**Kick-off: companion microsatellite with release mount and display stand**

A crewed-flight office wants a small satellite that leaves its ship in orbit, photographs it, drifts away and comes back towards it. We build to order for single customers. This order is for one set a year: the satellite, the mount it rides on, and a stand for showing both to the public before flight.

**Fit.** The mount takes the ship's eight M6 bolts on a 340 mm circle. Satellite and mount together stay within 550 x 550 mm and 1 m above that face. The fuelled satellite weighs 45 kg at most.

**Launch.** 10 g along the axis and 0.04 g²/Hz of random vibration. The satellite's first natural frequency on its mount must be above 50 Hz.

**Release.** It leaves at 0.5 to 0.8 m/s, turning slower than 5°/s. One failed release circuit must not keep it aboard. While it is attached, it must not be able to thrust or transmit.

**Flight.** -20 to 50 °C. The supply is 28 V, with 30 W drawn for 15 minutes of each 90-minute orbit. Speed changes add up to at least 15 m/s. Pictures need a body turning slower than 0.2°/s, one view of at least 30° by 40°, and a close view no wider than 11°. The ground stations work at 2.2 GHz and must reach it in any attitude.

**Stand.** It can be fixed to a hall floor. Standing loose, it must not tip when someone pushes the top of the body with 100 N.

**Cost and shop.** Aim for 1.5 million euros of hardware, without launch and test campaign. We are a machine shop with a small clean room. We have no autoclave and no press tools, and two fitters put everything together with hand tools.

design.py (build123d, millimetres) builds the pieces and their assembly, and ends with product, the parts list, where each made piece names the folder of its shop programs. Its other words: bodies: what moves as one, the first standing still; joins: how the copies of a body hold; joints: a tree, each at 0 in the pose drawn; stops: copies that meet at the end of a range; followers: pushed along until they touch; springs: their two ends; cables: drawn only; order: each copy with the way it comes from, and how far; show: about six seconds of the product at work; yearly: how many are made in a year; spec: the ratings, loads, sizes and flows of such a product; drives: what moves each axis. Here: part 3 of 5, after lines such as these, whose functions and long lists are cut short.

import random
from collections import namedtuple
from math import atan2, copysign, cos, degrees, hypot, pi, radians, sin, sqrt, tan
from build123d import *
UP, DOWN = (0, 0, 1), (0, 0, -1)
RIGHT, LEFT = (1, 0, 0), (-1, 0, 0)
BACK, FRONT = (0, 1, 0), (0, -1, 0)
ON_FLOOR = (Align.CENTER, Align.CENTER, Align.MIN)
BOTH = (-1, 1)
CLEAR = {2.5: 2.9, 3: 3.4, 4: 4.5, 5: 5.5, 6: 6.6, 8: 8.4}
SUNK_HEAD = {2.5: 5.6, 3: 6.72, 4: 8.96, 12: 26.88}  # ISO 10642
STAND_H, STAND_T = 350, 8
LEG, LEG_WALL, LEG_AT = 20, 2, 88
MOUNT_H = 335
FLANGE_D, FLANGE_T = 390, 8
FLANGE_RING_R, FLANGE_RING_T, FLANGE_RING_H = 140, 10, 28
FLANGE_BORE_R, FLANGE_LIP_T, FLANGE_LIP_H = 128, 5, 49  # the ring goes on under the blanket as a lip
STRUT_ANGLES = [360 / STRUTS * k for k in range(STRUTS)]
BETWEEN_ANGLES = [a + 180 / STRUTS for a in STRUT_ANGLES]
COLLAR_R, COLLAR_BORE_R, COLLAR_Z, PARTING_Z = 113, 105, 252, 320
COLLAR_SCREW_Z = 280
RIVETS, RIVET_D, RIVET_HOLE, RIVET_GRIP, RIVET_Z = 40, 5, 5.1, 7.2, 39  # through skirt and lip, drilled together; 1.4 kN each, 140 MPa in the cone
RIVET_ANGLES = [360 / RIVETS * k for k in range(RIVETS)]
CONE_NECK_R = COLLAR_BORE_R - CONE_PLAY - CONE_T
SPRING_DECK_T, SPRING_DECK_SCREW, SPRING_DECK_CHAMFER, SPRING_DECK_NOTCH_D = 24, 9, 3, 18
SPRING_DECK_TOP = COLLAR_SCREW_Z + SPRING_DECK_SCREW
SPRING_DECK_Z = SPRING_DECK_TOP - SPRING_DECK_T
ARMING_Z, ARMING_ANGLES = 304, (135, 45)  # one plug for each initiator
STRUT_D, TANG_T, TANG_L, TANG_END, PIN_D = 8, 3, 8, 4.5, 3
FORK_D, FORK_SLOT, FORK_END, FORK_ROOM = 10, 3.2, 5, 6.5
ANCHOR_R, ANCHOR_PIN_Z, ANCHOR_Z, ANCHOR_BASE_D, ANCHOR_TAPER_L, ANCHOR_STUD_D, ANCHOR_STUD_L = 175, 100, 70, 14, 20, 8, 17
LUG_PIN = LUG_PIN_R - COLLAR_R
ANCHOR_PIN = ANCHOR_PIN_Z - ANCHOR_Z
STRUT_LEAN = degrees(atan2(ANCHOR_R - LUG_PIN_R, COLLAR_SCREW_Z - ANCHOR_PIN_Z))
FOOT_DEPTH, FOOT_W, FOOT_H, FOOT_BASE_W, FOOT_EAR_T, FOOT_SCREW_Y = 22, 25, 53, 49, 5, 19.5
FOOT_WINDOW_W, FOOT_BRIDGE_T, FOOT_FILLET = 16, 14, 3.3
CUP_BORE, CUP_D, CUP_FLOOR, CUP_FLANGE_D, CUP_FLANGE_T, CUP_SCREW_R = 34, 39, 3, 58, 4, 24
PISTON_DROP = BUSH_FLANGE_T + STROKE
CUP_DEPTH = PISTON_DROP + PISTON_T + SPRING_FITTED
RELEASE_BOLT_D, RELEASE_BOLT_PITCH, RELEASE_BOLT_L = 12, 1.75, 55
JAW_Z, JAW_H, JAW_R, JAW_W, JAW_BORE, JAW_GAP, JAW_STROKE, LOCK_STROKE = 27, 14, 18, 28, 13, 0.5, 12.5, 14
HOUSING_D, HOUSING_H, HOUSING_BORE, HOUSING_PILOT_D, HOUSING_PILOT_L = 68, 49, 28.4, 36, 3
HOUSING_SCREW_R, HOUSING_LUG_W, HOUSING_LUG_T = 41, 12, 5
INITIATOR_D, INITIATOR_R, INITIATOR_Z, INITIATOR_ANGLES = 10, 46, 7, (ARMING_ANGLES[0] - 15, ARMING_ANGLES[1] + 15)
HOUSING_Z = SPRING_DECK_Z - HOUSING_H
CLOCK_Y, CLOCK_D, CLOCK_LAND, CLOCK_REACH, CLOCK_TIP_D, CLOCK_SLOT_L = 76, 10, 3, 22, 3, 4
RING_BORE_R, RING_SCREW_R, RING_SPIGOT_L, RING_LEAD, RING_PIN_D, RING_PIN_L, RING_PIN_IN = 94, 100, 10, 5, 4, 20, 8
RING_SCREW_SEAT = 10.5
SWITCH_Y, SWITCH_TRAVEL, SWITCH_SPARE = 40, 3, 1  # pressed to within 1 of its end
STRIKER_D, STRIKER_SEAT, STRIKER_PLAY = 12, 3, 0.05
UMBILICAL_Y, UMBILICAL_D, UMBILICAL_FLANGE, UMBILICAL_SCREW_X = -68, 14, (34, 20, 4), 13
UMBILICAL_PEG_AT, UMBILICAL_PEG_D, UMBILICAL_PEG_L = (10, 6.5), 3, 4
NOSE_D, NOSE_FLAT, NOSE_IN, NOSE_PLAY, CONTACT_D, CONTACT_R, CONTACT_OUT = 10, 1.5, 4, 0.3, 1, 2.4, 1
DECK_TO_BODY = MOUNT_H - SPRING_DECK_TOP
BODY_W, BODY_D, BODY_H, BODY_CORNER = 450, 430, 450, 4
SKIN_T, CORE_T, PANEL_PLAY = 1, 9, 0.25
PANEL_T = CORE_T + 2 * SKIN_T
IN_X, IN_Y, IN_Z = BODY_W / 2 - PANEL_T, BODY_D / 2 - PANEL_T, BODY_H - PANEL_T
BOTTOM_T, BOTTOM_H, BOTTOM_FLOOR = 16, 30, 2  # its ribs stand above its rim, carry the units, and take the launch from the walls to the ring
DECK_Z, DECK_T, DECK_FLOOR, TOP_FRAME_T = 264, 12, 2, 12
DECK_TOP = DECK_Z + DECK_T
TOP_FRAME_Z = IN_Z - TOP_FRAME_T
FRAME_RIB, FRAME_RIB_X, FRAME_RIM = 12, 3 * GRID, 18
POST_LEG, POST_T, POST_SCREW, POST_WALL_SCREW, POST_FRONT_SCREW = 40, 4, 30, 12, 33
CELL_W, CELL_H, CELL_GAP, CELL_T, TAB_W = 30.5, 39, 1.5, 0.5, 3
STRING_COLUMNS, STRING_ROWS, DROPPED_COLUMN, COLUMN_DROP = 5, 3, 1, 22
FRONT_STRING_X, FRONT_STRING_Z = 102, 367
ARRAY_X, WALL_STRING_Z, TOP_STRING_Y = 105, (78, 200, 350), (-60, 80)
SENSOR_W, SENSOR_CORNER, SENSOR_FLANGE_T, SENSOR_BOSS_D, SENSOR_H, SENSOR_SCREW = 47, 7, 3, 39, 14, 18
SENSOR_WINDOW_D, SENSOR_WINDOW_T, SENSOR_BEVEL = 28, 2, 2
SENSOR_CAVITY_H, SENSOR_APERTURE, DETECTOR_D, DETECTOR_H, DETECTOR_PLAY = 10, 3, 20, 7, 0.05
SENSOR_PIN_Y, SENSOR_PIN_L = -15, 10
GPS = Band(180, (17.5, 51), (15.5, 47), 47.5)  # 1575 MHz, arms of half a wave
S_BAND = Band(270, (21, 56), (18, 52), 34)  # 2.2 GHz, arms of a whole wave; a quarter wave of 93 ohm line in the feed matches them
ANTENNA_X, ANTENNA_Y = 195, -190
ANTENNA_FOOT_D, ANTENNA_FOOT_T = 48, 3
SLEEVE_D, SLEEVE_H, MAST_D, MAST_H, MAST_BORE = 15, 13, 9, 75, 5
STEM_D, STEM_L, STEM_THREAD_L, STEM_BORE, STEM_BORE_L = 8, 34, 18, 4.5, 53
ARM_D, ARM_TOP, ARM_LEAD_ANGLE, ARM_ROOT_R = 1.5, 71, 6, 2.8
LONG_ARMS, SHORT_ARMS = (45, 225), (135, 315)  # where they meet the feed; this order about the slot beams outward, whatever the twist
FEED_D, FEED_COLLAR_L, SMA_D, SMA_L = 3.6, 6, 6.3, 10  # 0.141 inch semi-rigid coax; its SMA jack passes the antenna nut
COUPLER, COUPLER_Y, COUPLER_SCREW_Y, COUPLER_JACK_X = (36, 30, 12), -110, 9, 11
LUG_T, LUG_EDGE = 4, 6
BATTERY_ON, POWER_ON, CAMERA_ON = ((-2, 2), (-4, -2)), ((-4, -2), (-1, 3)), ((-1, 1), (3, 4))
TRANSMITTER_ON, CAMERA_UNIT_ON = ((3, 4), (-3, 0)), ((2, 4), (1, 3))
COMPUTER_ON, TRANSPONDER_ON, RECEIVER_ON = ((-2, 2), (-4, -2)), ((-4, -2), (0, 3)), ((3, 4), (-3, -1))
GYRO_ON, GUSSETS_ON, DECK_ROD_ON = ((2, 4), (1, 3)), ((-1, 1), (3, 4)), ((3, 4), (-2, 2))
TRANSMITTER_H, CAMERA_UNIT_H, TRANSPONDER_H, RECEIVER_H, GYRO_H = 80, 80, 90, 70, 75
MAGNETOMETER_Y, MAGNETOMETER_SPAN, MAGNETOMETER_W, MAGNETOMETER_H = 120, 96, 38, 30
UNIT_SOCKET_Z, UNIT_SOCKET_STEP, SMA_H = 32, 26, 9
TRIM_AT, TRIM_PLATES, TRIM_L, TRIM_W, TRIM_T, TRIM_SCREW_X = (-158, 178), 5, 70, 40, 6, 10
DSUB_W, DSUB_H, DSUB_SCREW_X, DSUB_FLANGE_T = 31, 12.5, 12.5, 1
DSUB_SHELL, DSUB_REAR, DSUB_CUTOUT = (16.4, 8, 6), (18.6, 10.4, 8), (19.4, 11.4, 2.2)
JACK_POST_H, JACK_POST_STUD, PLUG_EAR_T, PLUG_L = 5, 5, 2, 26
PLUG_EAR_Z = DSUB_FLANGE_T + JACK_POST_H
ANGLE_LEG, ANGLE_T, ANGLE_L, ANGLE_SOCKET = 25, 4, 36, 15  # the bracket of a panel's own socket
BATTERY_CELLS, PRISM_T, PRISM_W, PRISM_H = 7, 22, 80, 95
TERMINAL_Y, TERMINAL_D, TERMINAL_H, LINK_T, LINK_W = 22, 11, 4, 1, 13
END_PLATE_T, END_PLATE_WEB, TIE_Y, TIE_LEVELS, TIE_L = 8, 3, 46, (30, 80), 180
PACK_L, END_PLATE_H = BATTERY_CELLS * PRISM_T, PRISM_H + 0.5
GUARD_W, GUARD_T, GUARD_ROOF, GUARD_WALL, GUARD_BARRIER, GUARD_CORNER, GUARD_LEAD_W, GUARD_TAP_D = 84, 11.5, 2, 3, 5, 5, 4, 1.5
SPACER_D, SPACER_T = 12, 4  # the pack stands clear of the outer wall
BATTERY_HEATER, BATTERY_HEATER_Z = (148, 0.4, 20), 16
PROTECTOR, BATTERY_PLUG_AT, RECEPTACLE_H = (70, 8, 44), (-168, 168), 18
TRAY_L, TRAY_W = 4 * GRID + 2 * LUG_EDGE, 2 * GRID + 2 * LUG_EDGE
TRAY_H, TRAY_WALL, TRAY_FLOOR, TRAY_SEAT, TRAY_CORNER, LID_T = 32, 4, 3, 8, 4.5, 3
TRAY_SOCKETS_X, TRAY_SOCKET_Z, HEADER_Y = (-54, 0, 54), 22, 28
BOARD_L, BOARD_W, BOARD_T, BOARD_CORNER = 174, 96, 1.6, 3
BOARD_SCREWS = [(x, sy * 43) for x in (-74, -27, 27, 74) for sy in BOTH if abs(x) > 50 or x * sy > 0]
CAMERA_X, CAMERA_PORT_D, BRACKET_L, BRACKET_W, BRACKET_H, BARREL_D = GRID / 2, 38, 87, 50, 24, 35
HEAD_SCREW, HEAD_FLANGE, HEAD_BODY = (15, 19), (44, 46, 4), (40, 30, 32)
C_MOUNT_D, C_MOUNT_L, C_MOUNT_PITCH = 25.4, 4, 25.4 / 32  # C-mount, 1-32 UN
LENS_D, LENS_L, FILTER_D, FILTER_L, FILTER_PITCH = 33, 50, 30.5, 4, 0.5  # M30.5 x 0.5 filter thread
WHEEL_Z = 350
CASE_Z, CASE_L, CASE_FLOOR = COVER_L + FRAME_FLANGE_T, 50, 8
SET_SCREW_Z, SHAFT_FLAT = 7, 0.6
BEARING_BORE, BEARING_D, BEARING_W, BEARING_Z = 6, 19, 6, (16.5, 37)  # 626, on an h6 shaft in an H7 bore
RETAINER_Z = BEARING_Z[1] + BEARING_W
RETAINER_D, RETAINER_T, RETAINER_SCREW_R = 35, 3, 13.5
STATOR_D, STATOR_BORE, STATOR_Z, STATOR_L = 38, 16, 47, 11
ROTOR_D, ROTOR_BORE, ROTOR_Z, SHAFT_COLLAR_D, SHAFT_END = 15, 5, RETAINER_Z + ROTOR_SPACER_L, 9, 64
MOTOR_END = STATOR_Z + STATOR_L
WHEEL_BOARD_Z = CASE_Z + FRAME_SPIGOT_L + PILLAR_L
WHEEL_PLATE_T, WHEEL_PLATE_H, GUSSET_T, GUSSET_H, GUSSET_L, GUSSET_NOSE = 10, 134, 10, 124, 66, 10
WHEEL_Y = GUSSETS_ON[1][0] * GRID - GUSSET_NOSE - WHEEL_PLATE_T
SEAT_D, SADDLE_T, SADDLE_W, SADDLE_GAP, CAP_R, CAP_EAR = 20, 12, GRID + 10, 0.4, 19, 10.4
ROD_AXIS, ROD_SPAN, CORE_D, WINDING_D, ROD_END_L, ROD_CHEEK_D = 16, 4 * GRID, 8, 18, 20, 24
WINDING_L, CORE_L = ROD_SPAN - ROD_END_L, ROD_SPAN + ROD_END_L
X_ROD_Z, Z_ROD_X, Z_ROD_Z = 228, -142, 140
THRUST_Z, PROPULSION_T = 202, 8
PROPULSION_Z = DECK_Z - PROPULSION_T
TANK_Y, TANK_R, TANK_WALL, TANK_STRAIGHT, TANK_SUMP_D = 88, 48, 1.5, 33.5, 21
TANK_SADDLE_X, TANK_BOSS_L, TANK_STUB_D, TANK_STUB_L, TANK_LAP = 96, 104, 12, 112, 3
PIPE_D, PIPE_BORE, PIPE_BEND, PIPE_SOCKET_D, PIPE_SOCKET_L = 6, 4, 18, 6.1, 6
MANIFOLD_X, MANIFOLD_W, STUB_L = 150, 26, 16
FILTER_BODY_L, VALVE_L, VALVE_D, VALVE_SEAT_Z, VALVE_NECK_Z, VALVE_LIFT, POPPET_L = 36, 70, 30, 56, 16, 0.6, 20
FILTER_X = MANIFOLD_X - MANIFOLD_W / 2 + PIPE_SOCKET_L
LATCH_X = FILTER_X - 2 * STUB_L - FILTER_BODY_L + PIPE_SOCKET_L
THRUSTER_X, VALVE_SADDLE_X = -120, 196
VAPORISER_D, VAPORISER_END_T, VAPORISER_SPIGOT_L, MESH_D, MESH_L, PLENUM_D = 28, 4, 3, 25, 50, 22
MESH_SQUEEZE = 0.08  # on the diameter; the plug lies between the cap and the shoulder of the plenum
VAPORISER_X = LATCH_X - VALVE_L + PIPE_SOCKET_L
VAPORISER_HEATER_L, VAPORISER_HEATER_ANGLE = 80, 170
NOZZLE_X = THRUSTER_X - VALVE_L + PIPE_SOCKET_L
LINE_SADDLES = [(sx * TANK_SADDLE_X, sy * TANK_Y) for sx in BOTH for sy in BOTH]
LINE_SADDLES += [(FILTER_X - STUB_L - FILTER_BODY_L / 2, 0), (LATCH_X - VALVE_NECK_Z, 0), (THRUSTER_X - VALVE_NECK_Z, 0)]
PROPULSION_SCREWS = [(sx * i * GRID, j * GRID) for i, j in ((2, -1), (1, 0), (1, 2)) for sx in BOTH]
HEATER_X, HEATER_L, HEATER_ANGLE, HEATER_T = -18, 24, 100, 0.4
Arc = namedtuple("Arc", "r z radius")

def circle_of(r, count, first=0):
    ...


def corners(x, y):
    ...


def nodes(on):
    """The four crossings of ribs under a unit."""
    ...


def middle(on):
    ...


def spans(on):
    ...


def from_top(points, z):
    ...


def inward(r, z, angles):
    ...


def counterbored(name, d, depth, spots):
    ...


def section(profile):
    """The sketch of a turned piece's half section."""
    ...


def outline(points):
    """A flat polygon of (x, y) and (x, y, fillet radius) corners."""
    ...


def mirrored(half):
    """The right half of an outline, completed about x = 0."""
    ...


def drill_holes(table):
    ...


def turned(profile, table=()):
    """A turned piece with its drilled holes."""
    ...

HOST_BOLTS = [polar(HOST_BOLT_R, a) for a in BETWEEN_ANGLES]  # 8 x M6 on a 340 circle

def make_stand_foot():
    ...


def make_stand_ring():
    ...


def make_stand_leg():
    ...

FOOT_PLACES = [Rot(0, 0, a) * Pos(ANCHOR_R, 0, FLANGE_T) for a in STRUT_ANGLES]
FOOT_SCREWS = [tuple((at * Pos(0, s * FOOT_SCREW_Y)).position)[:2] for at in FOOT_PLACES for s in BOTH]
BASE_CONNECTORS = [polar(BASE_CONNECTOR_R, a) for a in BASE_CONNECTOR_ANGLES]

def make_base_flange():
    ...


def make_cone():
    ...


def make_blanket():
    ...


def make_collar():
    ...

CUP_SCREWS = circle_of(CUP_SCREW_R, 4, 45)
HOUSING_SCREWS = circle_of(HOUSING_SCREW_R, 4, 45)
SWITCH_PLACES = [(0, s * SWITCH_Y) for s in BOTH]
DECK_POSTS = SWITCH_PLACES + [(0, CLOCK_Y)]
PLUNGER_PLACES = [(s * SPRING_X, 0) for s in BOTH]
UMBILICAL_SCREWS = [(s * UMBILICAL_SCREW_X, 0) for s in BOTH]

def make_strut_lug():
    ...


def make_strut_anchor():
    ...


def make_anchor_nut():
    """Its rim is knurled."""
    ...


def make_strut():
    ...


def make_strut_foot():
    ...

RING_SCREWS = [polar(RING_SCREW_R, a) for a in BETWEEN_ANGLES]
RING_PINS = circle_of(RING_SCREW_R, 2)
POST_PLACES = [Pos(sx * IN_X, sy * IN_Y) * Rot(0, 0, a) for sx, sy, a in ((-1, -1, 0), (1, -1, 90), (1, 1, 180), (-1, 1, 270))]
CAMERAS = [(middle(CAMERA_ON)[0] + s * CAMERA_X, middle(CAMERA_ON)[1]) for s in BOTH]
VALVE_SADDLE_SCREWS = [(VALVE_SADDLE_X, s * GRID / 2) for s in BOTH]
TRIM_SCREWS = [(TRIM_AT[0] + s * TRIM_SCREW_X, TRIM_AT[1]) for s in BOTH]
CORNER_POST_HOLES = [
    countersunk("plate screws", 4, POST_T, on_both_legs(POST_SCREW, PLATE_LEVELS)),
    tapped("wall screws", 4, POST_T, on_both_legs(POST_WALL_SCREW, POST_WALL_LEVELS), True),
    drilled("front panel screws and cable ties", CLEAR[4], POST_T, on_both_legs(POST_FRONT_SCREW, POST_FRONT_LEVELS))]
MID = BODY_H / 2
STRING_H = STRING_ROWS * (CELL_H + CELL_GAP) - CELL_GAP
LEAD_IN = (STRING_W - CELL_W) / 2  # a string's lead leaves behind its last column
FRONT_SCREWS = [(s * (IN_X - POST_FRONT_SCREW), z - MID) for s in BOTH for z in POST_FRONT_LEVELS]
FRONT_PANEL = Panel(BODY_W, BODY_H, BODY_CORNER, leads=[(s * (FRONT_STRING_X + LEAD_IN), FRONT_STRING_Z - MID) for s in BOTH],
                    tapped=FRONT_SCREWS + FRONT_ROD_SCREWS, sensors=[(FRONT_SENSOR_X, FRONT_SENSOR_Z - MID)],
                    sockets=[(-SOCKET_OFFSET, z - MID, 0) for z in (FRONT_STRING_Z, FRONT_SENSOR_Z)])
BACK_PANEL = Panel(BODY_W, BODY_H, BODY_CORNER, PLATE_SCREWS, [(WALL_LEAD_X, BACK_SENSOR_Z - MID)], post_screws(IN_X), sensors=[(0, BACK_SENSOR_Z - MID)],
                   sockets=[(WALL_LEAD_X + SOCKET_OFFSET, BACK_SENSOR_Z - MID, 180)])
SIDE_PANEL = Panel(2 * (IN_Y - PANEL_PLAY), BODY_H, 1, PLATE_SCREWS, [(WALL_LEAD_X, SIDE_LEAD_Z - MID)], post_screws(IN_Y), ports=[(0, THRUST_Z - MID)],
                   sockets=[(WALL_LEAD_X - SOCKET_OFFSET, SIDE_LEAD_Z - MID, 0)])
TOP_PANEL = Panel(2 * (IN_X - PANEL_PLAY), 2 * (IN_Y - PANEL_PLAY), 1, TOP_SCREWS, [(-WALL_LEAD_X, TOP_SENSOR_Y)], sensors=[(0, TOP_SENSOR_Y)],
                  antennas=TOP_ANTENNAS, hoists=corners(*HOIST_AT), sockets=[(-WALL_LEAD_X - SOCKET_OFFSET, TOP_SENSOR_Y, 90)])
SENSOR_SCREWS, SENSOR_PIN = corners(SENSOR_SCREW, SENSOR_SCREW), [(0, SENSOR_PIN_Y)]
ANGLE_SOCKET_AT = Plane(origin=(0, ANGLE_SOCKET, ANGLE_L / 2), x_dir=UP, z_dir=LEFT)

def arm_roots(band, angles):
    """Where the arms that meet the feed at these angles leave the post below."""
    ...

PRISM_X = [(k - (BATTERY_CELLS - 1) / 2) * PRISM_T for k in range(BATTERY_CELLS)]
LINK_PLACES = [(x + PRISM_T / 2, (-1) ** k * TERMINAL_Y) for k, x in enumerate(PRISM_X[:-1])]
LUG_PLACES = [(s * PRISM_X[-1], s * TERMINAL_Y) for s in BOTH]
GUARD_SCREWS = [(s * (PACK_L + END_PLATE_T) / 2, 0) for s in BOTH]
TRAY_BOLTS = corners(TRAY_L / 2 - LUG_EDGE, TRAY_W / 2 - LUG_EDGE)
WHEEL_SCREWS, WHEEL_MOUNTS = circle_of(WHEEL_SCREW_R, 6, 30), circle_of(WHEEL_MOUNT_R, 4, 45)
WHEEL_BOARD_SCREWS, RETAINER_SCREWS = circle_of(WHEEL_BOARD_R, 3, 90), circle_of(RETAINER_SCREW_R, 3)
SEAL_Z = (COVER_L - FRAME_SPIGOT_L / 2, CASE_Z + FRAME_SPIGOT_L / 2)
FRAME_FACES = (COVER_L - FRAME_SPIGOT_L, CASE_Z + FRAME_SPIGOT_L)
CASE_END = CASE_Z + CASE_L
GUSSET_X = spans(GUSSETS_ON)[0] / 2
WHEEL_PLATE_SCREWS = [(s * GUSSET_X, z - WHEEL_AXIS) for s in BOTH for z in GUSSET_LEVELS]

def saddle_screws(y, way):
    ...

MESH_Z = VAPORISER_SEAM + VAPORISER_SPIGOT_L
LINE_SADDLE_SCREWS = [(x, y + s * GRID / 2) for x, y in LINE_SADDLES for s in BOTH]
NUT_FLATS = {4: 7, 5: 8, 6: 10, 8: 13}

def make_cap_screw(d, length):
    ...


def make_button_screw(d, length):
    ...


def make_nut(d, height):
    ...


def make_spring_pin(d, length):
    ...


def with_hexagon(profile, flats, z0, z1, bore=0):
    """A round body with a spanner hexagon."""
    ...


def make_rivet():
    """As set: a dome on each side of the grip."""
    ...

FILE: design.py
JAW_TOP, JAW_ROOM_R, JAW_PLAY = JAW_Z + JAW_H, JAW_R + JAW_STROKE, 0.05


def make_release_housing():
    bore, pilot, floor, top = HOUSING_BORE / 2, HOUSING_PILOT_D / 2 - 0.05, JAW_Z - LOCK_STROKE - 2 * JAW_PLAY, HOUSING_H + HOUSING_PILOT_L
    with BuildPart() as housing:
        revolve(section([(bore, 0, 1), (HOUSING_D / 2, 0, 1), (HOUSING_D / 2, HOUSING_H), (pilot, HOUSING_H), (pilot, top, 0.5), (bore, top),
                         (bore, JAW_TOP), (JAW_ROOM_R + JAW_PLAY, JAW_TOP), (JAW_ROOM_R + JAW_PLAY, floor), (JAW_R, floor), (JAW_R, JAW_Z - JAW_PLAY),
                         (bore, JAW_Z - JAW_PLAY)]), Axis.Z)
        with BuildSketch(Plane.XY.offset(HOUSING_H)):
            with PolarLocations(HOUSING_SCREW_R - HOUSING_LUG_W / 2, 4, 45):
                SlotCenterToCenter(HOUSING_LUG_W, HOUSING_LUG_W)
            with Locations(*HOUSING_SCREWS):
                Circle(CLEAR[5] / 2, mode=Mode.SUBTRACT)
        extrude(amount=-HOUSING_LUG_T)
        for at, way in inward(INITIATOR_R, INITIATOR_Z, INITIATOR_ANGLES):
            with BuildSketch(Plane(at, z_dir=way)):
                Circle(INITIATOR_D / 2)
            extrude(amount=INITIATOR_R - HOUSING_D / 2 + 1)
    return housing.part


def make_release_sleeve():
    return turned([(r, z - 2 * JAW_PLAY) for r, z in ((JAW_R + JAW_PLAY, JAW_Z), (JAW_ROOM_R, JAW_Z), (JAW_ROOM_R, JAW_TOP), (JAW_R + JAW_PLAY, JAW_TOP))])


def make_release_jaw():
    """Its seat is the cone of an ISO 10642 head, which pushes it open."""
    head = SUNK_HEAD[RELEASE_BOLT_D] / 2
    with BuildPart() as jaw:
        revolve(section([(head, JAW_Z), (JAW_R, JAW_Z), (JAW_R, JAW_TOP), (JAW_BORE / 2, JAW_TOP), (JAW_BORE / 2, JAW_Z + head - JAW_BORE / 2)]), Axis.Z)
        with Locations((0, JAW_GAP, JAW_Z)):
            Box(JAW_W, JAW_R, JAW_H, align=(Align.CENTER, Align.MIN, Align.MIN), mode=Mode.INTERSECT)
    return jaw.part


def umbilical_half(below, above):
    """A barrel that goes through a plate, and the flange with its peg that lies on it."""
    with BuildPart() as half:
        revolve(section([(0, -below), (UMBILICAL_D / 2 - 0.05, -below, 0.5), (UMBILICAL_D / 2 - 0.05, 0), (UMBILICAL_D / 2, 0), (UMBILICAL_D / 2, above, 1), (0, above)]), Axis.Z)
        with BuildSketch():
            RectangleRounded(*UMBILICAL_FLANGE[:2], 3)
            with Locations(*UMBILICAL_SCREWS):
                Circle(CLEAR[3] / 2, mode=Mode.SUBTRACT)
        extrude(amount=UMBILICAL_FLANGE[2])
        with BuildSketch(), Locations(UMBILICAL_PEG_AT):
            Circle(UMBILICAL_PEG_D / 2)
        extrude(amount=-UMBILICAL_PEG_L)
    return half.part


def keyed_nose(grow=0):
    with BuildSketch() as nose:
        Circle(NOSE_D / 2 + grow)
        split(bisect_by=Plane((0, NOSE_D / 2 - NOSE_FLAT + grow, 0), z_dir=FRONT))
    return nose.sketch


def make_umbilical_head():
    """Its sprung contacts are pressed in by 2; the nose has keyed the insert before they touch."""
    with BuildPart() as head:
        add(umbilical_half(SPRING_DECK_T, DECK_TO_BODY - 1))
        extrude(keyed_nose(), DECK_TO_BODY + NOSE_IN - CONTACT_OUT)
        chamfer(head.edges().group_by(Axis.Z)[-1], 0.5)
        with BuildSketch(), Locations((0, 0), *circle_of(CONTACT_R, 6)):
            Circle(CONTACT_D / 2)
        extrude(amount=DECK_TO_BODY + NOSE_IN)
    return head.part


def make_umbilical_plate():
    with BuildPart() as plate:
        add(umbilical_half(BOTTOM_T, RECEPTACLE_H))
        extrude(Pos(0, 0, -BOTTOM_T) * keyed_nose(NOSE_PLAY), NOSE_IN, mode=Mode.SUBTRACT)
        chamfer(plate.faces().sort_by(Axis.Z)[0].inner_wires()[0].edges(), 0.5)
    return plate.part


def make_antenna_feed():
    jack, collar, r = -STEM_L - SMA_L, FEED_COLLAR_L - STEM_L, STEM_BORE / 2 - 0.05
    return turned([(0, jack), (SMA_D / 2, jack, 0.3), (SMA_D / 2, -STEM_L), (r, -STEM_L), (r, collar), (FEED_D / 2, collar), (FEED_D / 2, ARM_TOP), (0, ARM_TOP)])


COUPLER_JACKS = corners(COUPLER_JACK_X, COUPLER[1] / 2 + SMA_L)


def make_antenna_coupler():
    with BuildPart() as box:
        with BuildSketch():
            RectangleRounded(*COUPLER[:2], 2)
            with GridLocations(0, 2 * COUPLER_SCREW_Y, 1, 2):
                Circle(CLEAR[4] / 2, mode=Mode.SUBTRACT)
        extrude(amount=COUPLER[2])
        with BuildSketch(Plane.XZ):
            with Locations((0, COUPLER[2] / 2)), GridLocations(2 * COUPLER_JACK_X, 0, 2, 1):
                Circle(SMA_D / 2)
        extrude(amount=COUPLER[1] / 2 + SMA_L, both=True)
    return box.part


def make_separation_switch():
    top = 5 + SWITCH_TRAVEL
    return with_hexagon([(2.03, 0), (5, 0), (5, BOTTOM_T), (6.5, BOTTOM_T), (6.5, BOTTOM_T + 22, 1), (0, BOTTOM_T + 22), (0, top), (3, top),
                         (3, 5 - SWITCH_TRAVEL), (2.03, 5 - SWITCH_TRAVEL)], 14, BOTTOM_T, BOTTOM_T + 6)


def make_switch_plunger():
    return turned([(0, -SWITCH_TRAVEL), (2, -SWITCH_TRAVEL, 0.6), (2, 5), (2.97, 5), (2.97, 5 + SWITCH_TRAVEL), (0, 5 + SWITCH_TRAVEL)])


def make_receptacle(wall):
    """Screwed in from inside, flush with the outside of a wall so thick."""
    return with_hexagon([(0, -wall), (6, -wall, 0.5), (6, 0), (7, 0), (7, RECEPTACLE_H, 2), (0, RECEPTACLE_H)], 15, 0, 4)


def make_arming_plug():
    return with_hexagon([(0, -9), (6, -9, 0.5), (6, 0), (7, 0), (7, 6), (8, 6), (8, 18, 1), (0, 18)], 15, 0, 4)


def cell_string(dropped=None):
    """Fifteen cells joined in series by their tabs."""
    step_x, step_y = CELL_W + CELL_GAP, CELL_H + CELL_GAP
    with BuildSketch() as string:
        for k in range(STRING_COLUMNS):
            x = (k - (STRING_COLUMNS - 1) / 2) * step_x
            with Locations((x, -COLUMN_DROP * (k == dropped))):
                with GridLocations(0, step_y, 1, STRING_ROWS):
                    Rectangle(CELL_W, CELL_H)
                Rectangle(TAB_W, STRING_H)
            if k:
                with Locations((x - step_x / 2, (-1) ** k * step_y - COLUMN_DROP / 2)):
                    Rectangle(2 * CELL_GAP, TAB_W)
    return string.sketch


def make_cell_string(dropped=None):
    with BuildPart() as string:
        extrude(cell_string(dropped), CELL_T)
    return string.part


def make_cell_array(levels):
    """Two columns of strings, joined by bus strips."""
    one, bus_x = cell_string(), ARRAY_X - LEAD_IN
    with BuildPart() as array:
        with BuildSketch():
            with Locations(*[(s * ARRAY_X, v) for s in BOTH for v in levels]):
                add(one)
            with Locations(*[(s * bus_x, (levels[0] + levels[-1]) / 2) for s in BOTH]):
                Rectangle(TAB_W, levels[-1] - levels[0])
            with Locations((0, levels[0])):
                Rectangle(2 * bus_x, TAB_W)
        extrude(amount=CELL_T)
    return array.part


def d_shell(grow=0):
    w, h, _ = DSUB_SHELL
    return outline(mirrored([(w / 2 - 1.4 + grow, -h / 2 - grow, 2), (w / 2 + grow, h / 2 + grow, 2)]))


def socket_front():
    with BuildPart() as front:
        with BuildSketch():
            RectangleRounded(DSUB_W, DSUB_H, 1)
        extrude(amount=DSUB_FLANGE_T)
        extrude(d_shell(), DSUB_FLANGE_T + DSUB_SHELL[2])
        with GridLocations(2 * DSUB_SCREW_X, 0, 2, 1):
            Hole(1.6)
    return front.part

def make_socket():
    with BuildPart() as socket:
        add(socket_front())
        with BuildSketch():
            RectangleRounded(*DSUB_REAR[:2], 2.2)
        extrude(amount=-DSUB_REAR[2])
    return socket.part


def make_plug():
    with BuildPart() as plug:
        with BuildSketch(Plane.XY.offset(PLUG_EAR_Z)):
            RectangleRounded(DSUB_W, DSUB_H, 1)
        extrude(amount=PLUG_EAR_T)
        extrude(Pos(0, 0, DSUB_FLANGE_T + 0.5) * d_shell(0.6), JACK_POST_H)
        hood = outline(mirrored([(9, PLUG_EAR_Z + PLUG_EAR_T), (9, PLUG_L - 3), (8, PLUG_L)]))
        extrude(Plane.XZ * hood, DSUB_H / 2, both=True)
        extrude(d_shell(0.05), DSUB_FLANGE_T + DSUB_SHELL[2], mode=Mode.SUBTRACT)
        with GridLocations(2 * DSUB_SCREW_X, 0, 2, 1):
            Hole(1.6)
    return plug.part


def make_jack_post():
    return with_hexagon([(0, -JACK_POST_STUD), (1.5, -JACK_POST_STUD, 0.4), (1.5, 0), (2, 0), (2, JACK_POST_H), (1.5, JACK_POST_H), (1.5, 0.4), (0, 0.4)], 5, 0, JACK_POST_H, 3)


Unit = namedtuple("Unit", "on height facing sockets coax")
TRANSMITTER = Unit(TRANSMITTER_ON, TRANSMITTER_H, LEFT, 1, True)
CAMERA_UNIT = Unit(CAMERA_UNIT_ON, CAMERA_UNIT_H, LEFT, 2, False)
TRANSPONDER = Unit(TRANSPONDER_ON, TRANSPONDER_H, FRONT, 1, True)
RECEIVER = Unit(RECEIVER_ON, RECEIVER_H, BACK, 1, True)
GYRO = Unit(GYRO_ON, GYRO_H, FRONT, 1, False)


def unit_body(unit):
    x, y = spans(unit.on)
    return (x - 14, y + 2 * LUG_EDGE) if x >= y else (x + 2 * LUG_EDGE, y - 14)


def unit_sockets(unit):
    (x, y), way = unit_body(unit), Vector(unit.facing)
    return [Plane(origin=(way.X * x / 2, way.Y * y / 2, UNIT_SOCKET_Z + k * UNIT_SOCKET_STEP), x_dir=Vector(UP).cross(way), z_dir=way).location for k in range(unit.sockets)]


def socket_spots(unit):
    return [(tuple((at * Pos(s * DSUB_SCREW_X, 0)).position), tuple(-Vector(unit.facing))) for at in unit_sockets(unit) for s in BOTH]


def make_unit(unit):
    """A boxed unit with two lugs, a lid, its sockets and, if it has coax, an SMA jack."""
    x, y = spans(unit.on)
    with BuildPart() as box:
        with BuildSketch():
            RectangleRounded(x + 2 * LUG_EDGE, y + 2 * LUG_EDGE, 4)
            with Locations(*corners(x / 2, y / 2)):
                Circle(CLEAR[4] / 2, mode=Mode.SUBTRACT)
        extrude(amount=LUG_T)
        with BuildSketch():
            RectangleRounded(*unit_body(unit), 4)
        extrude(amount=unit.height - 2)
        with BuildSketch():
            RectangleRounded(*[s - 2 for s in unit_body(unit)], 3)
        extrude(amount=unit.height)
        if unit.coax:
            Cylinder(4, unit.height + SMA_H, align=ON_FLOOR)
        drill_holes([counterbored("jack posts", 3, 6, socket_spots(unit))])
        add([at * socket_front() for at in unit_sockets(unit)])
    return box.part


def make_magnetometer():
    with BuildPart() as box:
        with BuildSketch():
            SlotCenterToCenter(MAGNETOMETER_SPAN, FRAME_RIB, rotation=90)
            with GridLocations(0, MAGNETOMETER_SPAN, 1, 2):
                Circle(CLEAR[4] / 2, mode=Mode.SUBTRACT)
        extrude(amount=LUG_T)
        with BuildSketch():
            RectangleRounded(MAGNETOMETER_W, MAGNETOMETER_SPAN - 14, 3)
        extrude(amount=MAGNETOMETER_H)
    return box.part


def make_camera_head():
    with BuildPart() as head:
        with BuildSketch():
            RectangleRounded(*HEAD_FLANGE[:2], 3)
            with Locations(*corners(*HEAD_SCREW)):
                Circle(CLEAR[3] / 2, mode=Mode.SUBTRACT)
        extrude(amount=HEAD_FLANGE[2])
        with BuildSketch():
            RectangleRounded(*HEAD_BODY[:2], 2)
        extrude(amount=HEAD_BODY[2])
        Cylinder(C_MOUNT_D / 2, C_MOUNT_L + 2, align=ON_FLOOR, mode=Mode.SUBTRACT)
    return head.part


def make_lens(glass_d):
    r, front = LENS_D / 2, -LENS_L
    return turned([(0, front + FILTER_L + 1), Arc(glass_d / 2, front + FILTER_L + 3, -glass_d), (FILTER_D / 2, front + FILTER_L + 1), (FILTER_D / 2, front), (r, front),
                   (r, -30), (r - 1, -30), (r - 1, -26), (r, -26), (r, -8), (r - 2, -6), (r - 2, 0), (C_MOUNT_D / 2, 0), (C_MOUNT_D / 2, C_MOUNT_L), (0, C_MOUNT_L)])


def make_battery_cell():
    with BuildPart() as cell:
        with BuildSketch():
            RectangleRounded(PRISM_T, PRISM_W, 3)
        extrude(amount=PRISM_H)
        with GridLocations(0, 2 * TERMINAL_Y, 1, 2):
            Cylinder(TERMINAL_D / 2, PRISM_H + TERMINAL_H, align=ON_FLOOR)
        drill_holes([counterbored("terminals", 4, 9, from_top([(0, s * TERMINAL_Y) for s in BOTH], PRISM_H + TERMINAL_H))])
    return cell.part


def make_cable_lug():
    with BuildPart() as lug:
        with BuildSketch():
            Circle(4.5)
            with Locations((8, 0)):
                Rectangle(16, 5)
            Circle(2.15, mode=Mode.SUBTRACT)
        extrude(amount=LINK_T)
        with Locations((12, 0)):
            Box(8, 5, 5, align=ON_FLOOR)
    return lug.part


def slab(size):
    with BuildPart() as module:
        Box(*size)
    return module.part


def make_valve():
    back, r = VALVE_SEAT_Z - POPPET_L - VALVE_LIFT, PIPE_SOCKET_D / 2
    return turned([(r, 0), (5, 0), (5, 8), (SEAT_D / 2, 8), (SEAT_D / 2, 24), (VALVE_D / 2, 24, 1), (VALVE_D / 2, VALVE_L - 10, 1), (5, VALVE_L - 10), (5, VALVE_L),
                   (r, VALVE_L), (r, VALVE_L - PIPE_SOCKET_L), (1.25, VALVE_L - PIPE_SOCKET_L), (1.25, VALVE_SEAT_Z), (5, VALVE_SEAT_Z), (5, back),
                   (PIPE_BORE / 2, back), (PIPE_BORE / 2, PIPE_SOCKET_L), (r, PIPE_SOCKET_L)])


def make_poppet():
    """Guided on four lands; the propellant passes along its flats."""
    with BuildPart() as poppet:
        with BuildSketch(Plane.XY.offset(VALVE_SEAT_Z)):
            Circle(4.97)
            Rectangle(7.4, 7.4, mode=Mode.INTERSECT)
        extrude(amount=-POPPET_L)
        with Locations((0, 0, VALVE_SEAT_Z - POPPET_L)):
            Box(10, 2.5, 5, mode=Mode.SUBTRACT)
    return poppet.part


def make_filter():
    end, r = 2 * STUB_L + FILTER_BODY_L, PIPE_D / 2
    return turned([(PIPE_BORE / 2, 0), (r, 0), (r, STUB_L), (SEAT_D / 2, STUB_L, 3), (SEAT_D / 2, end - STUB_L, 3), (r, end - STUB_L), (r, end), (PIPE_BORE / 2, end)])


def stub_end(d, *end):
    return [(0, STUB_L), (PIPE_BORE / 2, STUB_L), (PIPE_BORE / 2, 0), (PIPE_D / 2, 0), (PIPE_D / 2, STUB_L), (d / 2, STUB_L + 4), *end]


def make_fill_valve():
    length = BODY_W / 2 - 2 - (MANIFOLD_X + MANIFOLD_W / 2 - PIPE_SOCKET_L)
    return with_hexagon(stub_end(SEAT_D, (SEAT_D / 2, length - 14, 1), (6, length - 14), (6, length, 1), (0, length)), 14, length - 12, length - 2)


PRESSURE_SENSOR_L = 56


def make_pressure_sensor():
    return with_hexagon(stub_end(18, (9, PRESSURE_SENSOR_L, 1.5), (0, PRESSURE_SENSOR_L)), 19, STUB_L + 5, STUB_L + 11)


def make_vaporiser_mesh():
    with BuildPart() as mesh:
        with BuildSketch():
            Circle((MESH_D + MESH_SQUEEZE) / 2)
            with PolarLocations(PLENUM_D / 2 - 2, 12):
                Circle(1, mode=Mode.SUBTRACT)
        extrude(amount=MESH_L)
    return mesh.part


def curved_patch(r, length, thick, angle):
    with BuildPart() as patch:
        with BuildSketch(Plane.XZ.rotated((0, 0, -angle / 2))):
            Polygon((r, -length / 2), (r + thick, -length / 2), (r + thick, length / 2), (r, length / 2), align=None)
        revolve(axis=Axis.Z, revolution_arc=angle)
    return patch.part


# ---------------------------------------------------------------- where each copy lies

MOUNT = Pos(0, 0, STAND_H)
BODY = MOUNT * Pos(0, 0, MOUNT_H)
ON_RIM, ON_BOTTOM, DECK, ON_DECK = [BODY * Pos(0, 0, z) for z in (BOTTOM_T, BOTTOM_H, DECK_Z, DECK_TOP)]
OVER = Rot(180, 0, 0)


def frame(origin, z_dir, x_dir=None):
    return (Plane(origin=origin, x_dir=x_dir, z_dir=z_dir) if x_dir else Plane(origin=origin, z_dir=z_dir)).location


def each(frames, points, z=0, turn=Rot(0, 0, 0)):
    return [at * Pos(x, y, z) * turn for at in frames for x, y in points]


def shifted(frames, z, turn=Rot(0, 0, 0)):
    return each(frames, [(0, 0)], z, turn)


def entering(at, spots, proud=0):
    """Screws that go into these holes, their heads so far before the mouth."""
    return [at * frame(Vector(p) - Vector(way) * proud, -Vector(way)) for p, way in spots]


def spoke(r, z, angle):
    """z points outward, y round the mount."""
    return MOUNT * Rot(0, 0, angle) * Pos(r, 0, z) * Rot(0, 90, 0)


def inside_wall(r, width, z, angle):
    """A nut so wide, on the inside of a round wall; z points inward."""
    return spoke(sqrt(r**2 - (width / 2) ** 2), z, angle) * OVER


AROUND = [MOUNT * Rot(0, 0, a) for a in STRUT_ANGLES]
FEET = [MOUNT * at for at in FOOT_PLACES]
LUGS = [spoke(COLLAR_R, COLLAR_SCREW_Z, a) for a in STRUT_ANGLES]
ANCHORS = each(AROUND, [(ANCHOR_R, 0)], ANCHOR_Z)
SPRING_DECK = MOUNT * Pos(0, 0, SPRING_DECK_Z)
CUPS = each([SPRING_DECK], PLUNGER_PLACES)
ON_SPRING_DECK = MOUNT * Pos(0, 0, SPRING_DECK_TOP)
HOUSING = MOUNT * Pos(0, 0, HOUSING_Z)
JAWS = [HOUSING * Rot(0, 0, a) for a in (0, 180)]
UMBILICALS = each([ON_SPRING_DECK, ON_RIM], [(0, UMBILICAL_Y)])
SWITCHES = each([BODY], SWITCH_PLACES)
POSTS = [BODY * at for at in POST_PLACES]

FRONT_WALL, BACK_WALL = BODY * frame((0, -IN_Y, MID), FRONT, RIGHT), BODY * frame((0, IN_Y, MID), BACK, LEFT)
SIDE_WALLS = [BODY * frame((-IN_X, 0, MID), LEFT, FRONT), BODY * frame((IN_X, 0, MID), RIGHT, BACK)]
ROOF = BODY * Pos(0, 0, IN_Z)
PANELS = {"front": (FRONT_WALL, FRONT_PANEL), "top": (ROOF, TOP_PANEL), "back": (BACK_WALL, BACK_PANEL), "left": (SIDE_WALLS[0], SIDE_PANEL), "right": (SIDE_WALLS[1], SIDE_PANEL)}


def on_panels(what, z):
    return [at * Pos(u, v, z) for at, panel in PANELS.values() for u, v in getattr(panel, what)]


def arms(antennas, band, arm, angles):
    return [at * Pos(0, 0, ARM_TOP - arm[1]) * Rot(0, 0, a) for at in antennas for a in arm_roots(band, angles)]


SOCKET_BRACKETS = [at * Pos(u, v) * Rot(0, 0, a) * Rot(-90, 0, 0) * Pos(0, 0, -ANGLE_L / 2) for at, panel in PANELS.values() for u, v, a in panel.sockets]
PANEL_SOCKETS = [at * ANGLE_SOCKET_AT.location for at in SOCKET_BRACKETS]
SENSORS = on_panels("sensors", PANEL_T)
ANTENNAS = on_panels("antennas", PANEL_T + ANTENNA_FOOT_T) + [BODY * Pos(ANTENNA_X, ANTENNA_Y, -ANTENNA_FOOT_T) * OVER]
GPS_ANTENNAS, S_BAND_ANTENNAS = ANTENNAS[:1], ANTENNAS[1:]
ANTENNA_GRIPS = [ANTENNA_FOOT_T + t for t in (PANEL_T + TOP_FRAME_T, PANEL_T + TOP_FRAME_T, BOTTOM_T)]

BRACKET = ON_BOTTOM * Pos(*middle(CAMERA_ON))
HEADS = each([ON_BOTTOM], CAMERAS, BRACKET_H)
PACK = ON_BOTTOM * Pos(*middle(BATTERY_ON), SPACER_T)
TERMINAL_Z = PRISM_H + TERMINAL_H
END_PLATES = [PACK * Rot(0, 0, a) * Pos(PACK_L / 2, 0) for a in (180, 0)]
TIES = [(s * TIE_Y, z) for s in BOTH for z in TIE_LEVELS]
STACKS = [ON_BOTTOM * Pos(*middle(POWER_ON)) * Rot(0, 0, -90), ON_DECK * Pos(*middle(COMPUTER_ON))]
TRAYS = [at * Pos(0, 0, k * TRAY_H) for at in STACKS for k in (0, 1)]
BOARDS = shifted(TRAYS, TRAY_SEAT)
UNITS = {"Image transmitter": (ON_BOTTOM, TRANSMITTER), "Camera electronics": (ON_BOTTOM, CAMERA_UNIT), "Transponder": (ON_DECK, TRANSPONDER),
         "Navigation receiver": (ON_DECK, RECEIVER), "Rate sensor": (ON_DECK, GYRO)}
UNIT_AT = {name: at * Pos(*middle(unit.on)) for name, (at, unit) in UNITS.items()}
MAGNETOMETER = BODY * Pos(-FRAME_RIB_X, MAGNETOMETER_Y, TOP_FRAME_Z) * OVER
HYBRID = BODY * Pos(FRAME_RIB_X, COUPLER_Y, TOP_FRAME_Z) * OVER

WHEEL = BODY * frame((0, WHEEL_Y, WHEEL_Z), FRONT, RIGHT)
GUSSETS = [ON_DECK * frame((s * GUSSET_X, WHEEL_Y + WHEEL_PLATE_T, 0), RIGHT, BACK) for s in BOTH]
SOCKETS = [at * frame((x, TRAY_W / 2, TRAY_SOCKET_Z), BACK, LEFT) for at in TRAYS for x in TRAY_SOCKETS_X]
WHEEL_SOCKET = WHEEL * Pos(0, 0, CASE_END)
PLUGS = SOCKETS + [WHEEL_SOCKET] + [UNIT_AT[name] * at for name, (_, unit) in UNITS.items() for at in unit_sockets(unit)] + PANEL_SOCKETS

RODS = [BODY * frame((0, ROD_AXIS - IN_Y, X_ROD_Z), RIGHT, DOWN), BODY * frame((Z_ROD_X, ROD_AXIS - IN_Y, Z_ROD_Z), UP, RIGHT),
        BODY * frame((*middle(DECK_ROD_ON), DECK_Z - ROD_AXIS), BACK, RIGHT)]
ROD_SEATS = [at * Pos(0, 0, s * ROD_SPAN / 2) for at in RODS for s in BOTH]


def in_line(x, y=0, way=LEFT):
    """On the propulsion module's level; z along the flow, y downward."""
    return BODY * frame((x, y, THRUST_Z), way, Vector(DOWN).cross(Vector(way)))


LINE_SEATS = [in_line(x, y) for x, y in LINE_SADDLES]
VALVE_SEAT = in_line(VALVE_SADDLE_X)
MANIFOLD = BODY * Pos(MANIFOLD_X, 0, THRUST_Z)
VALVES = [in_line(LATCH_X), in_line(THRUSTER_X)]
VAPORISER = in_line(VAPORISER_X)
CLAMP_SCREWS = saddle_screws(CAP_EAR, FRONT)

AT = {
    "Stand foot": [Pos(0, 0, 0)],
    "Stand leg": each([Pos(0, 0, STAND_T)], corners(LEG_AT, LEG_AT)),
    "Stand ring": [MOUNT * Pos(0, 0, -STAND_T)],
    "Host bolt": each([MOUNT], HOST_BOLTS, FLANGE_T),
    "Base flange": [MOUNT],
    "Firing connector": each([MOUNT], BASE_CONNECTORS[::2], FLANGE_T),
    "Service connector": each([MOUNT], BASE_CONNECTORS[1:2], FLANGE_T),
    "Cone": [MOUNT * Pos(0, 0, SPRING_DECK_TOP) * OVER],
    "Cone rivet": [spoke(FLANGE_RING_R + FLANGE_LIP_T, RIVET_Z, a) for a in RIVET_ANGLES],
    "Blanket": [MOUNT * Rot(0, 0, a) for a in (0, 180)],
    "Collar": [MOUNT],
    "Collar screw": [spoke(COLLAR_R, COLLAR_SCREW_Z, a) for a in BETWEEN_ANGLES],
    "Arming plug": [spoke(COLLAR_R, ARMING_Z, a) for a in ARMING_ANGLES],
    "Strut lug": LUGS,
    "Lug nut": [inside_wall(CONE_NECK_R, NUT_FLATS[5], COLLAR_SCREW_Z, a) for a in STRUT_ANGLES],
    "Strut foot": FEET,
    "Foot screw": each([MOUNT], FOOT_SCREWS, FLANGE_T + FOOT_EAR_T),
    "Strut anchor": ANCHORS,
    "Anchor nut": shifted(FEET, FOOT_H),
    "Stay screw": shifted(FEET, FOOT_H - FOOT_BRIDGE_T, OVER),
    "Strut": [at * Pos(0, 0, ANCHOR_PIN) * Rot(0, -STRUT_LEAN, 0) for at in ANCHORS],
    "Strut pin": [at * frame((0, FORK_D / 2, z), FRONT) for forks, z in ((LUGS, LUG_PIN), (ANCHORS, ANCHOR_PIN)) for at in forks],
    "Spring deck": [SPRING_DECK],
    "Plunger bush": CUPS,
    "Plunger": shifted(CUPS, -PISTON_DROP),
    "Release spring": shifted(CUPS, -CUP_DEPTH),
    "Spring cup": CUPS,
    "Cup screw": each(CUPS, CUP_SCREWS, -CUP_FLANGE_T, OVER),
    "Release housing": [HOUSING],
    "Release sleeve": [HOUSING],
    "Release jaw": JAWS,
    "Housing screw": each([SPRING_DECK], HOUSING_SCREWS, -HOUSING_LUG_T, OVER),
    "Switch striker": each([ON_SPRING_DECK], SWITCH_PLACES, -STRIKER_SEAT),
    "Clocking pin": [ON_SPRING_DECK * Pos(0, CLOCK_Y, -STRIKER_SEAT)],
    "Spring deck screw": each([SPRING_DECK], DECK_POSTS, 0, OVER),
    "Umbilical head": UMBILICALS[:1],
    "Umbilical head screw": each(UMBILICALS[:1], UMBILICAL_SCREWS, UMBILICAL_FLANGE[2]),
    "Bottom plate": [BODY],
    "Release bolt": [HOUSING * Pos(0, 0, JAW_Z) * OVER],
    "Separation ring": [BODY],
    "Ring pin": each([BODY], RING_PINS, -RING_PIN_IN),
    "Ring screw": each([ON_BOTTOM], RING_SCREWS, -RING_SCREW_SEAT),
    "Umbilical plate": UMBILICALS[1:],
    "Umbilical plate screw": each(UMBILICALS[1:], UMBILICAL_SCREWS, UMBILICAL_FLANGE[2]),
    "Separation switch": SWITCHES,
    "Switch plunger": shifted(SWITCHES, -SWITCH_SPARE),
    "Battery plug": [ON_RIM * Pos(*BATTERY_PLUG_AT)],
    "Deck": [DECK],
    "Trim plate": [ON_DECK * Pos(*TRIM_AT, k * TRIM_T) for k in range(TRIM_PLATES)],
    "Trim screw": each([ON_DECK], TRIM_SCREWS, TRIM_PLATES * TRIM_T),
    "Top frame": [BODY * Pos(0, 0, TOP_FRAME_Z)],
    "Corner post": POSTS,
    "Post screw": [s for at in POSTS for s in entering(at, CORNER_POST_HOLES[0].spots)],
    "Radiator skin": shifted([FRONT_WALL], PANEL_T - SKIN_T),
    "Front inner skin": [FRONT_WALL],
    "Back skin": [BACK_WALL * Pos(0, 0, z) for z in (0, PANEL_T - SKIN_T)],
    "Side skin": [at * Pos(0, 0, z) for at in SIDE_WALLS for z in (0, PANEL_T - SKIN_T)],
    "Top skin": [ROOF * Pos(0, 0, z) for z in (0, PANEL_T - SKIN_T)],
    "Front core": shifted([FRONT_WALL], SKIN_T),
    "Back core": shifted([BACK_WALL], SKIN_T),
    "Side core": shifted(SIDE_WALLS, SKIN_T),
    "Top core": shifted([ROOF], SKIN_T),
    "Panel insert": on_panels("screws", SKIN_T) + on_panels("posts", SKIN_T),
    "Tapped insert": on_panels("tapped", SKIN_T),
    "Sensor insert": on_panels("sensors", SKIN_T),
    "Antenna insert": on_panels("antennas", SKIN_T),
    "Hoist insert": on_panels("hoists", SKIN_T),
    "Socket bracket": SOCKET_BRACKETS,
    "Lead bush": on_panels("leads", 0) + on_panels("sensors", 0),
    "Wall screw": on_panels("screws", PANEL_T),
    "Corner screw": on_panels("posts", PANEL_T),
    "Front panel screw": each([FRONT_WALL], FRONT_SCREWS, -POST_T, OVER),
    "Left solar string": [FRONT_WALL * Pos(-FRONT_STRING_X, FRONT_STRING_Z - MID, PANEL_T)],
    "Right solar string": [FRONT_WALL * Pos(FRONT_STRING_X, FRONT_STRING_Z - MID, PANEL_T)],
    "Wall solar array": each([BACK_WALL, *SIDE_WALLS], [(0, -MID)], PANEL_T),
    "Top solar array": shifted([ROOF], PANEL_T),
    "Sun sensor housing": SENSORS,
    "Sun sensor window": shifted(SENSORS, SENSOR_H - SENSOR_WINDOW_T),
    "Sun detector": shifted(SENSORS, SENSOR_CAVITY_H - DETECTOR_H),
    "Sun sensor pin": each(SENSORS, SENSOR_PIN, -SENSOR_PIN_L / 2),
    "Sun sensor screw": each(SENSORS, SENSOR_SCREWS, SENSOR_FLANGE_T),
    "Antenna foot": ANTENNAS,
    "GPS antenna post": GPS_ANTENNAS,
    "Antenna post": S_BAND_ANTENNAS,
    "GPS antenna feed": GPS_ANTENNAS,
    "Antenna feed": S_BAND_ANTENNAS,
    "Antenna cap": shifted(ANTENNAS, MAST_H),
    "GPS antenna arm": arms(GPS_ANTENNAS, GPS, GPS.long, LONG_ARMS),
    "Short GPS antenna arm": arms(GPS_ANTENNAS, GPS, GPS.short, SHORT_ARMS),
    "Antenna arm": arms(S_BAND_ANTENNAS, S_BAND, S_BAND.long, LONG_ARMS),
    "Short antenna arm": arms(S_BAND_ANTENNAS, S_BAND, S_BAND.short, SHORT_ARMS),
    "Antenna nut": [at * Pos(0, 0, -grip) * OVER for at, grip in zip(ANTENNAS, ANTENNA_GRIPS)],
    "Antenna coupler": [HYBRID],
    "Coupler screw": each([HYBRID], [(0, s * COUPLER_SCREW_Y) for s in BOTH], COUPLER[2]),
    "Camera bracket": [BRACKET],
    "Camera head": HEADS,
    "Camera screw": each(HEADS, corners(*HEAD_SCREW), HEAD_FLANGE[2]),
    "Wide lens": HEADS[:1],
    "Narrow lens": HEADS[1:],
    "Lens hood": shifted(HEADS, -LENS_L),
    "Battery cell": [PACK * Pos(x, 0) * Rot(0, 0, 180 * k) for k, x in enumerate(PRISM_X)],
    "Battery end plate": END_PLATES,
    "Tie rod": [PACK * frame((TIE_L / 2, y, z), RIGHT) for y, z in TIES],
    "Tie nut": [PACK * frame((s * (PACK_L / 2 + END_PLATE_T), y, z), (s, 0, 0)) for s in BOTH for y, z in TIES],
    "Cell link": each([PACK], LINK_PLACES, TERMINAL_Z),
    "Cable lug": [PACK * Pos(x, y, TERMINAL_Z) * Rot(0, 0, copysign(90, y)) for x, y in LUG_PLACES],
    "Terminal screw": each([PACK], [(x, s * TERMINAL_Y) for x in PRISM_X for s in BOTH], TERMINAL_Z + LINK_T),
    "Terminal cover": [PACK * Pos(0, 0, END_PLATE_H)],
    "Terminal cover screw": each([PACK], GUARD_SCREWS, END_PLATE_H + GUARD_T),
    "Battery protector": [PACK * Pos(0, (PRISM_W + PROTECTOR[1]) / 2, sum(TIE_LEVELS) / 2)],
    "Battery heater": [PACK * Pos(0, (PRISM_W + BATTERY_HEATER[1]) / 2, BATTERY_HEATER_Z)],
    "Battery spacer": each([ON_BOTTOM], nodes(BATTERY_ON)),
    "Battery screw": each([ON_BOTTOM], nodes(BATTERY_ON), SPACER_T + LUG_T),
    "Electronics tray": TRAYS,
    "Charge board": BOARDS[:1],
    "Distribution board": BOARDS[1:2],
    "Processor board": BOARDS[2:3],
    "Actuator board": BOARDS[3:],
    "Board screw": each(BOARDS, BOARD_SCREWS, BOARD_T),
    "Tray lid": shifted(STACKS, 2 * TRAY_H),
    "Stack bolt": each(STACKS, TRAY_BOLTS, 2 * TRAY_H + LID_T),
    "Socket": SOCKETS + PANEL_SOCKETS,
    "Wheel socket": [WHEEL_SOCKET],
    "Jack post": each(PLUGS, [(s * DSUB_SCREW_X, 0) for s in BOTH], DSUB_FLANGE_T),
    "Plug": PLUGS,
    "Jack screw": each(PLUGS, [(s * DSUB_SCREW_X, 0) for s in BOTH], PLUG_EAR_Z + PLUG_EAR_T),
    **{name: [at] for name, at in UNIT_AT.items()},
    "Magnetometer": [MAGNETOMETER],
    "Floor unit screw": each([ON_BOTTOM], [p for on in (CAMERA_ON, TRANSMITTER_ON, CAMERA_UNIT_ON) for p in nodes(on)], LUG_T),
    "Deck unit screw": each([ON_DECK], [p for on in (TRANSPONDER_ON, RECEIVER_ON, GYRO_ON) for p in nodes(on)], LUG_T),
    "Magnetometer screw": each([MAGNETOMETER], [(0, s * MAGNETOMETER_SPAN / 2) for s in BOTH], LUG_T),
    "Wheel gusset": GUSSETS,
    "Gusset screw": each([DECK], nodes(GUSSETS_ON), 0, OVER),
    "Wheel plate": [WHEEL],
    "Wheel plate screw": each([WHEEL], WHEEL_PLATE_SCREWS),
    "Wheel mounting screw": each([WHEEL], WHEEL_MOUNTS, -WHEEL_PLATE_T, OVER),
    **{name: [WHEEL] for name in ("Wheel cover", "Motor frame", "Wheel case", "Flywheel", "Wheel shaft")},
    "Wheel seal": [WHEEL * Pos(0, 0, z) for z in SEAL_Z],
    "Case screw": each([WHEEL], WHEEL_SCREWS, CASE_Z + 5),
    "Flywheel set screw": [WHEEL * frame((BEARING_BORE / 2 - SHAFT_FLAT + 6, 0, SET_SCREW_Z), RIGHT)],
    "Bearing outer ring": [WHEEL * Pos(0, 0, z) for z in BEARING_Z],
    "Bearing inner ring": [WHEEL * Pos(0, 0, z) for z in BEARING_Z],
    "Bearing spacer": [WHEEL * Pos(0, 0, BEARING_Z[0] + BEARING_W)],
    "Inner spacer": [WHEEL * Pos(0, 0, BEARING_Z[0] + BEARING_W)],
    "Bearing retainer": [WHEEL * Pos(0, 0, RETAINER_Z)],
    "Retainer screw": each([WHEEL], RETAINER_SCREWS, RETAINER_Z + RETAINER_T),
    "Rotor spacer": [WHEEL * Pos(0, 0, RETAINER_Z)],

    "Wheel stator": [WHEEL * Pos(0, 0, STATOR_Z)],
    "Wheel rotor": [WHEEL * Pos(0, 0, ROTOR_Z)],
    "Rotor nut": [WHEEL * Pos(0, 0, MOTOR_END)],
    "Board pillar": each([WHEEL], WHEEL_BOARD_SCREWS, FRAME_FACES[1]),
    "Wheel driver board": [WHEEL * Pos(0, 0, WHEEL_BOARD_Z)],
    "Pillar screw": each([WHEEL], WHEEL_BOARD_SCREWS, WHEEL_BOARD_Z + BOARD_T),
    "Rod core": RODS,
    "Torque rod winding": shifted(RODS, -WINDING_L / 2),
    "Rod end": [at * turn * Pos(0, 0, WINDING_L / 2) for at in RODS for turn in (OVER, Rot(0, 0, 0))],
    "Rod saddle": ROD_SEATS,
    "Saddle cap": ROD_SEATS + LINE_SEATS + [VALVE_SEAT],
    "Rod clamp screw": [s for at in ROD_SEATS for s in entering(at, CLAMP_SCREWS)],
    "Propulsion plate": [BODY * Pos(0, 0, PROPULSION_Z)],
    "Propulsion screw": each([ON_DECK], PROPULSION_SCREWS),
    "Line saddle": LINE_SEATS,
    "Saddle screw": each([DECK], LINE_SADDLE_SCREWS),
    "Valve saddle": [VALVE_SEAT],
    "Valve saddle screw": each([ON_DECK], VALVE_SADDLE_SCREWS),
    "Line clamp screw": [s for at in LINE_SEATS + [VALVE_SEAT] for s in entering(at, CLAMP_SCREWS)],
    "Tank outlet half": [in_line(0, s * TANK_Y, RIGHT) for s in BOTH],
    "Tank blind half": [in_line(0, s * TANK_Y) for s in BOTH],
    "Tank pipe": [BODY * Pos(TANK_STUB_L - PIPE_SOCKET_L, s * TANK_Y, THRUST_Z) * Rot(90 + 90 * s, 0, 0) for s in BOTH],
    "Tank heater": [in_line(HEATER_X, s * TANK_Y) * Rot(0, 0, 90) for s in BOTH],
    "Tank thermistor": [in_line(-HEATER_X, s * TANK_Y) * Rot(0, 0, 90) for s in BOTH],
    "Manifold": [MANIFOLD],
    "Fill valve": [in_line(MANIFOLD_X + MANIFOLD_W / 2 - PIPE_SOCKET_L, 0, RIGHT)],
    "Pressure sensor": [MANIFOLD * Pos(0, 0, PIPE_SOCKET_L - MANIFOLD_W / 2) * OVER],
    "Propellant filter": [in_line(FILTER_X)],
    "Latch valve": VALVES[:1],
    "Latch valve poppet": VALVES[:1],
    "Vaporiser cap": [VAPORISER],
    "Vaporiser mesh": shifted([VAPORISER], MESH_Z),
    "Vaporiser body": [VAPORISER],
    "Vaporiser heater": shifted([VAPORISER], MESH_Z + VAPORISER_HEATER_L / 2 + 5, Rot(0, 0, 90)),
    "Thruster valve": VALVES[1:],
    "Thruster valve poppet": VALVES[1:],
    "Nozzle": [in_line(NOZZLE_X)],
}


def placed(name, piece):
    return [at * piece for at in AT[name]]


if __name__ == "__main__":
    m4x12, m4x16, m4x20 = [make_cap_screw(4, length) for length in (12, 16, 20)]
    m3x10, valve, poppet = make_cap_screw(3, 10), make_valve(), make_poppet()
    assembly = Compound(children=[
        *placed("Stand foot", make_stand_foot()),  # Stand foot
        *placed("Stand leg", make_stand_leg()),  # Stand leg
        *placed("Stand ring", make_stand_ring()),  # Stand ring
        *placed("Host bolt", make_cap_screw(6, 16)),  # Host bolt
        *placed("Base flange", make_base_flange()),  # Base flange
        *placed("Firing connector", make_receptacle(FLANGE_T)),  # Firing connector
        *placed("Service connector", make_receptacle(FLANGE_T)),  # Service connector
        *placed("Cone", make_cone()),  # Cone
        *placed("Cone rivet", make_rivet()),  # Cone rivet
        *placed("Blanket", make_blanket()),  # Blanket
        *placed("Collar", make_collar()),  # Collar
        *placed("Collar screw", make_button_screw(5, 20)),  # Collar screw
        *placed("Arming plug", make_arming_plug()),  # Arming plug
        *placed("Strut lug", make_strut_lug()),  # Strut lug
        *placed("Lug nut", make_nut(5, 4.7)),  # Lug nut
        *placed("Strut foot", make_strut_foot()),  # Strut foot
        *placed("Foot screw", m4x12),  # Foot screw
        *placed("Strut anchor", make_strut_anchor()),  # Strut anchor
        *placed("Anchor nut", make_anchor_nut()),  # Anchor nut
        *placed("Stay screw", m4x12),  # Stay screw
        *placed("Strut", make_strut()),  # Strut
        *placed("Strut pin", make_spring_pin(PIN_D, FORK_D)),  # Strut pin
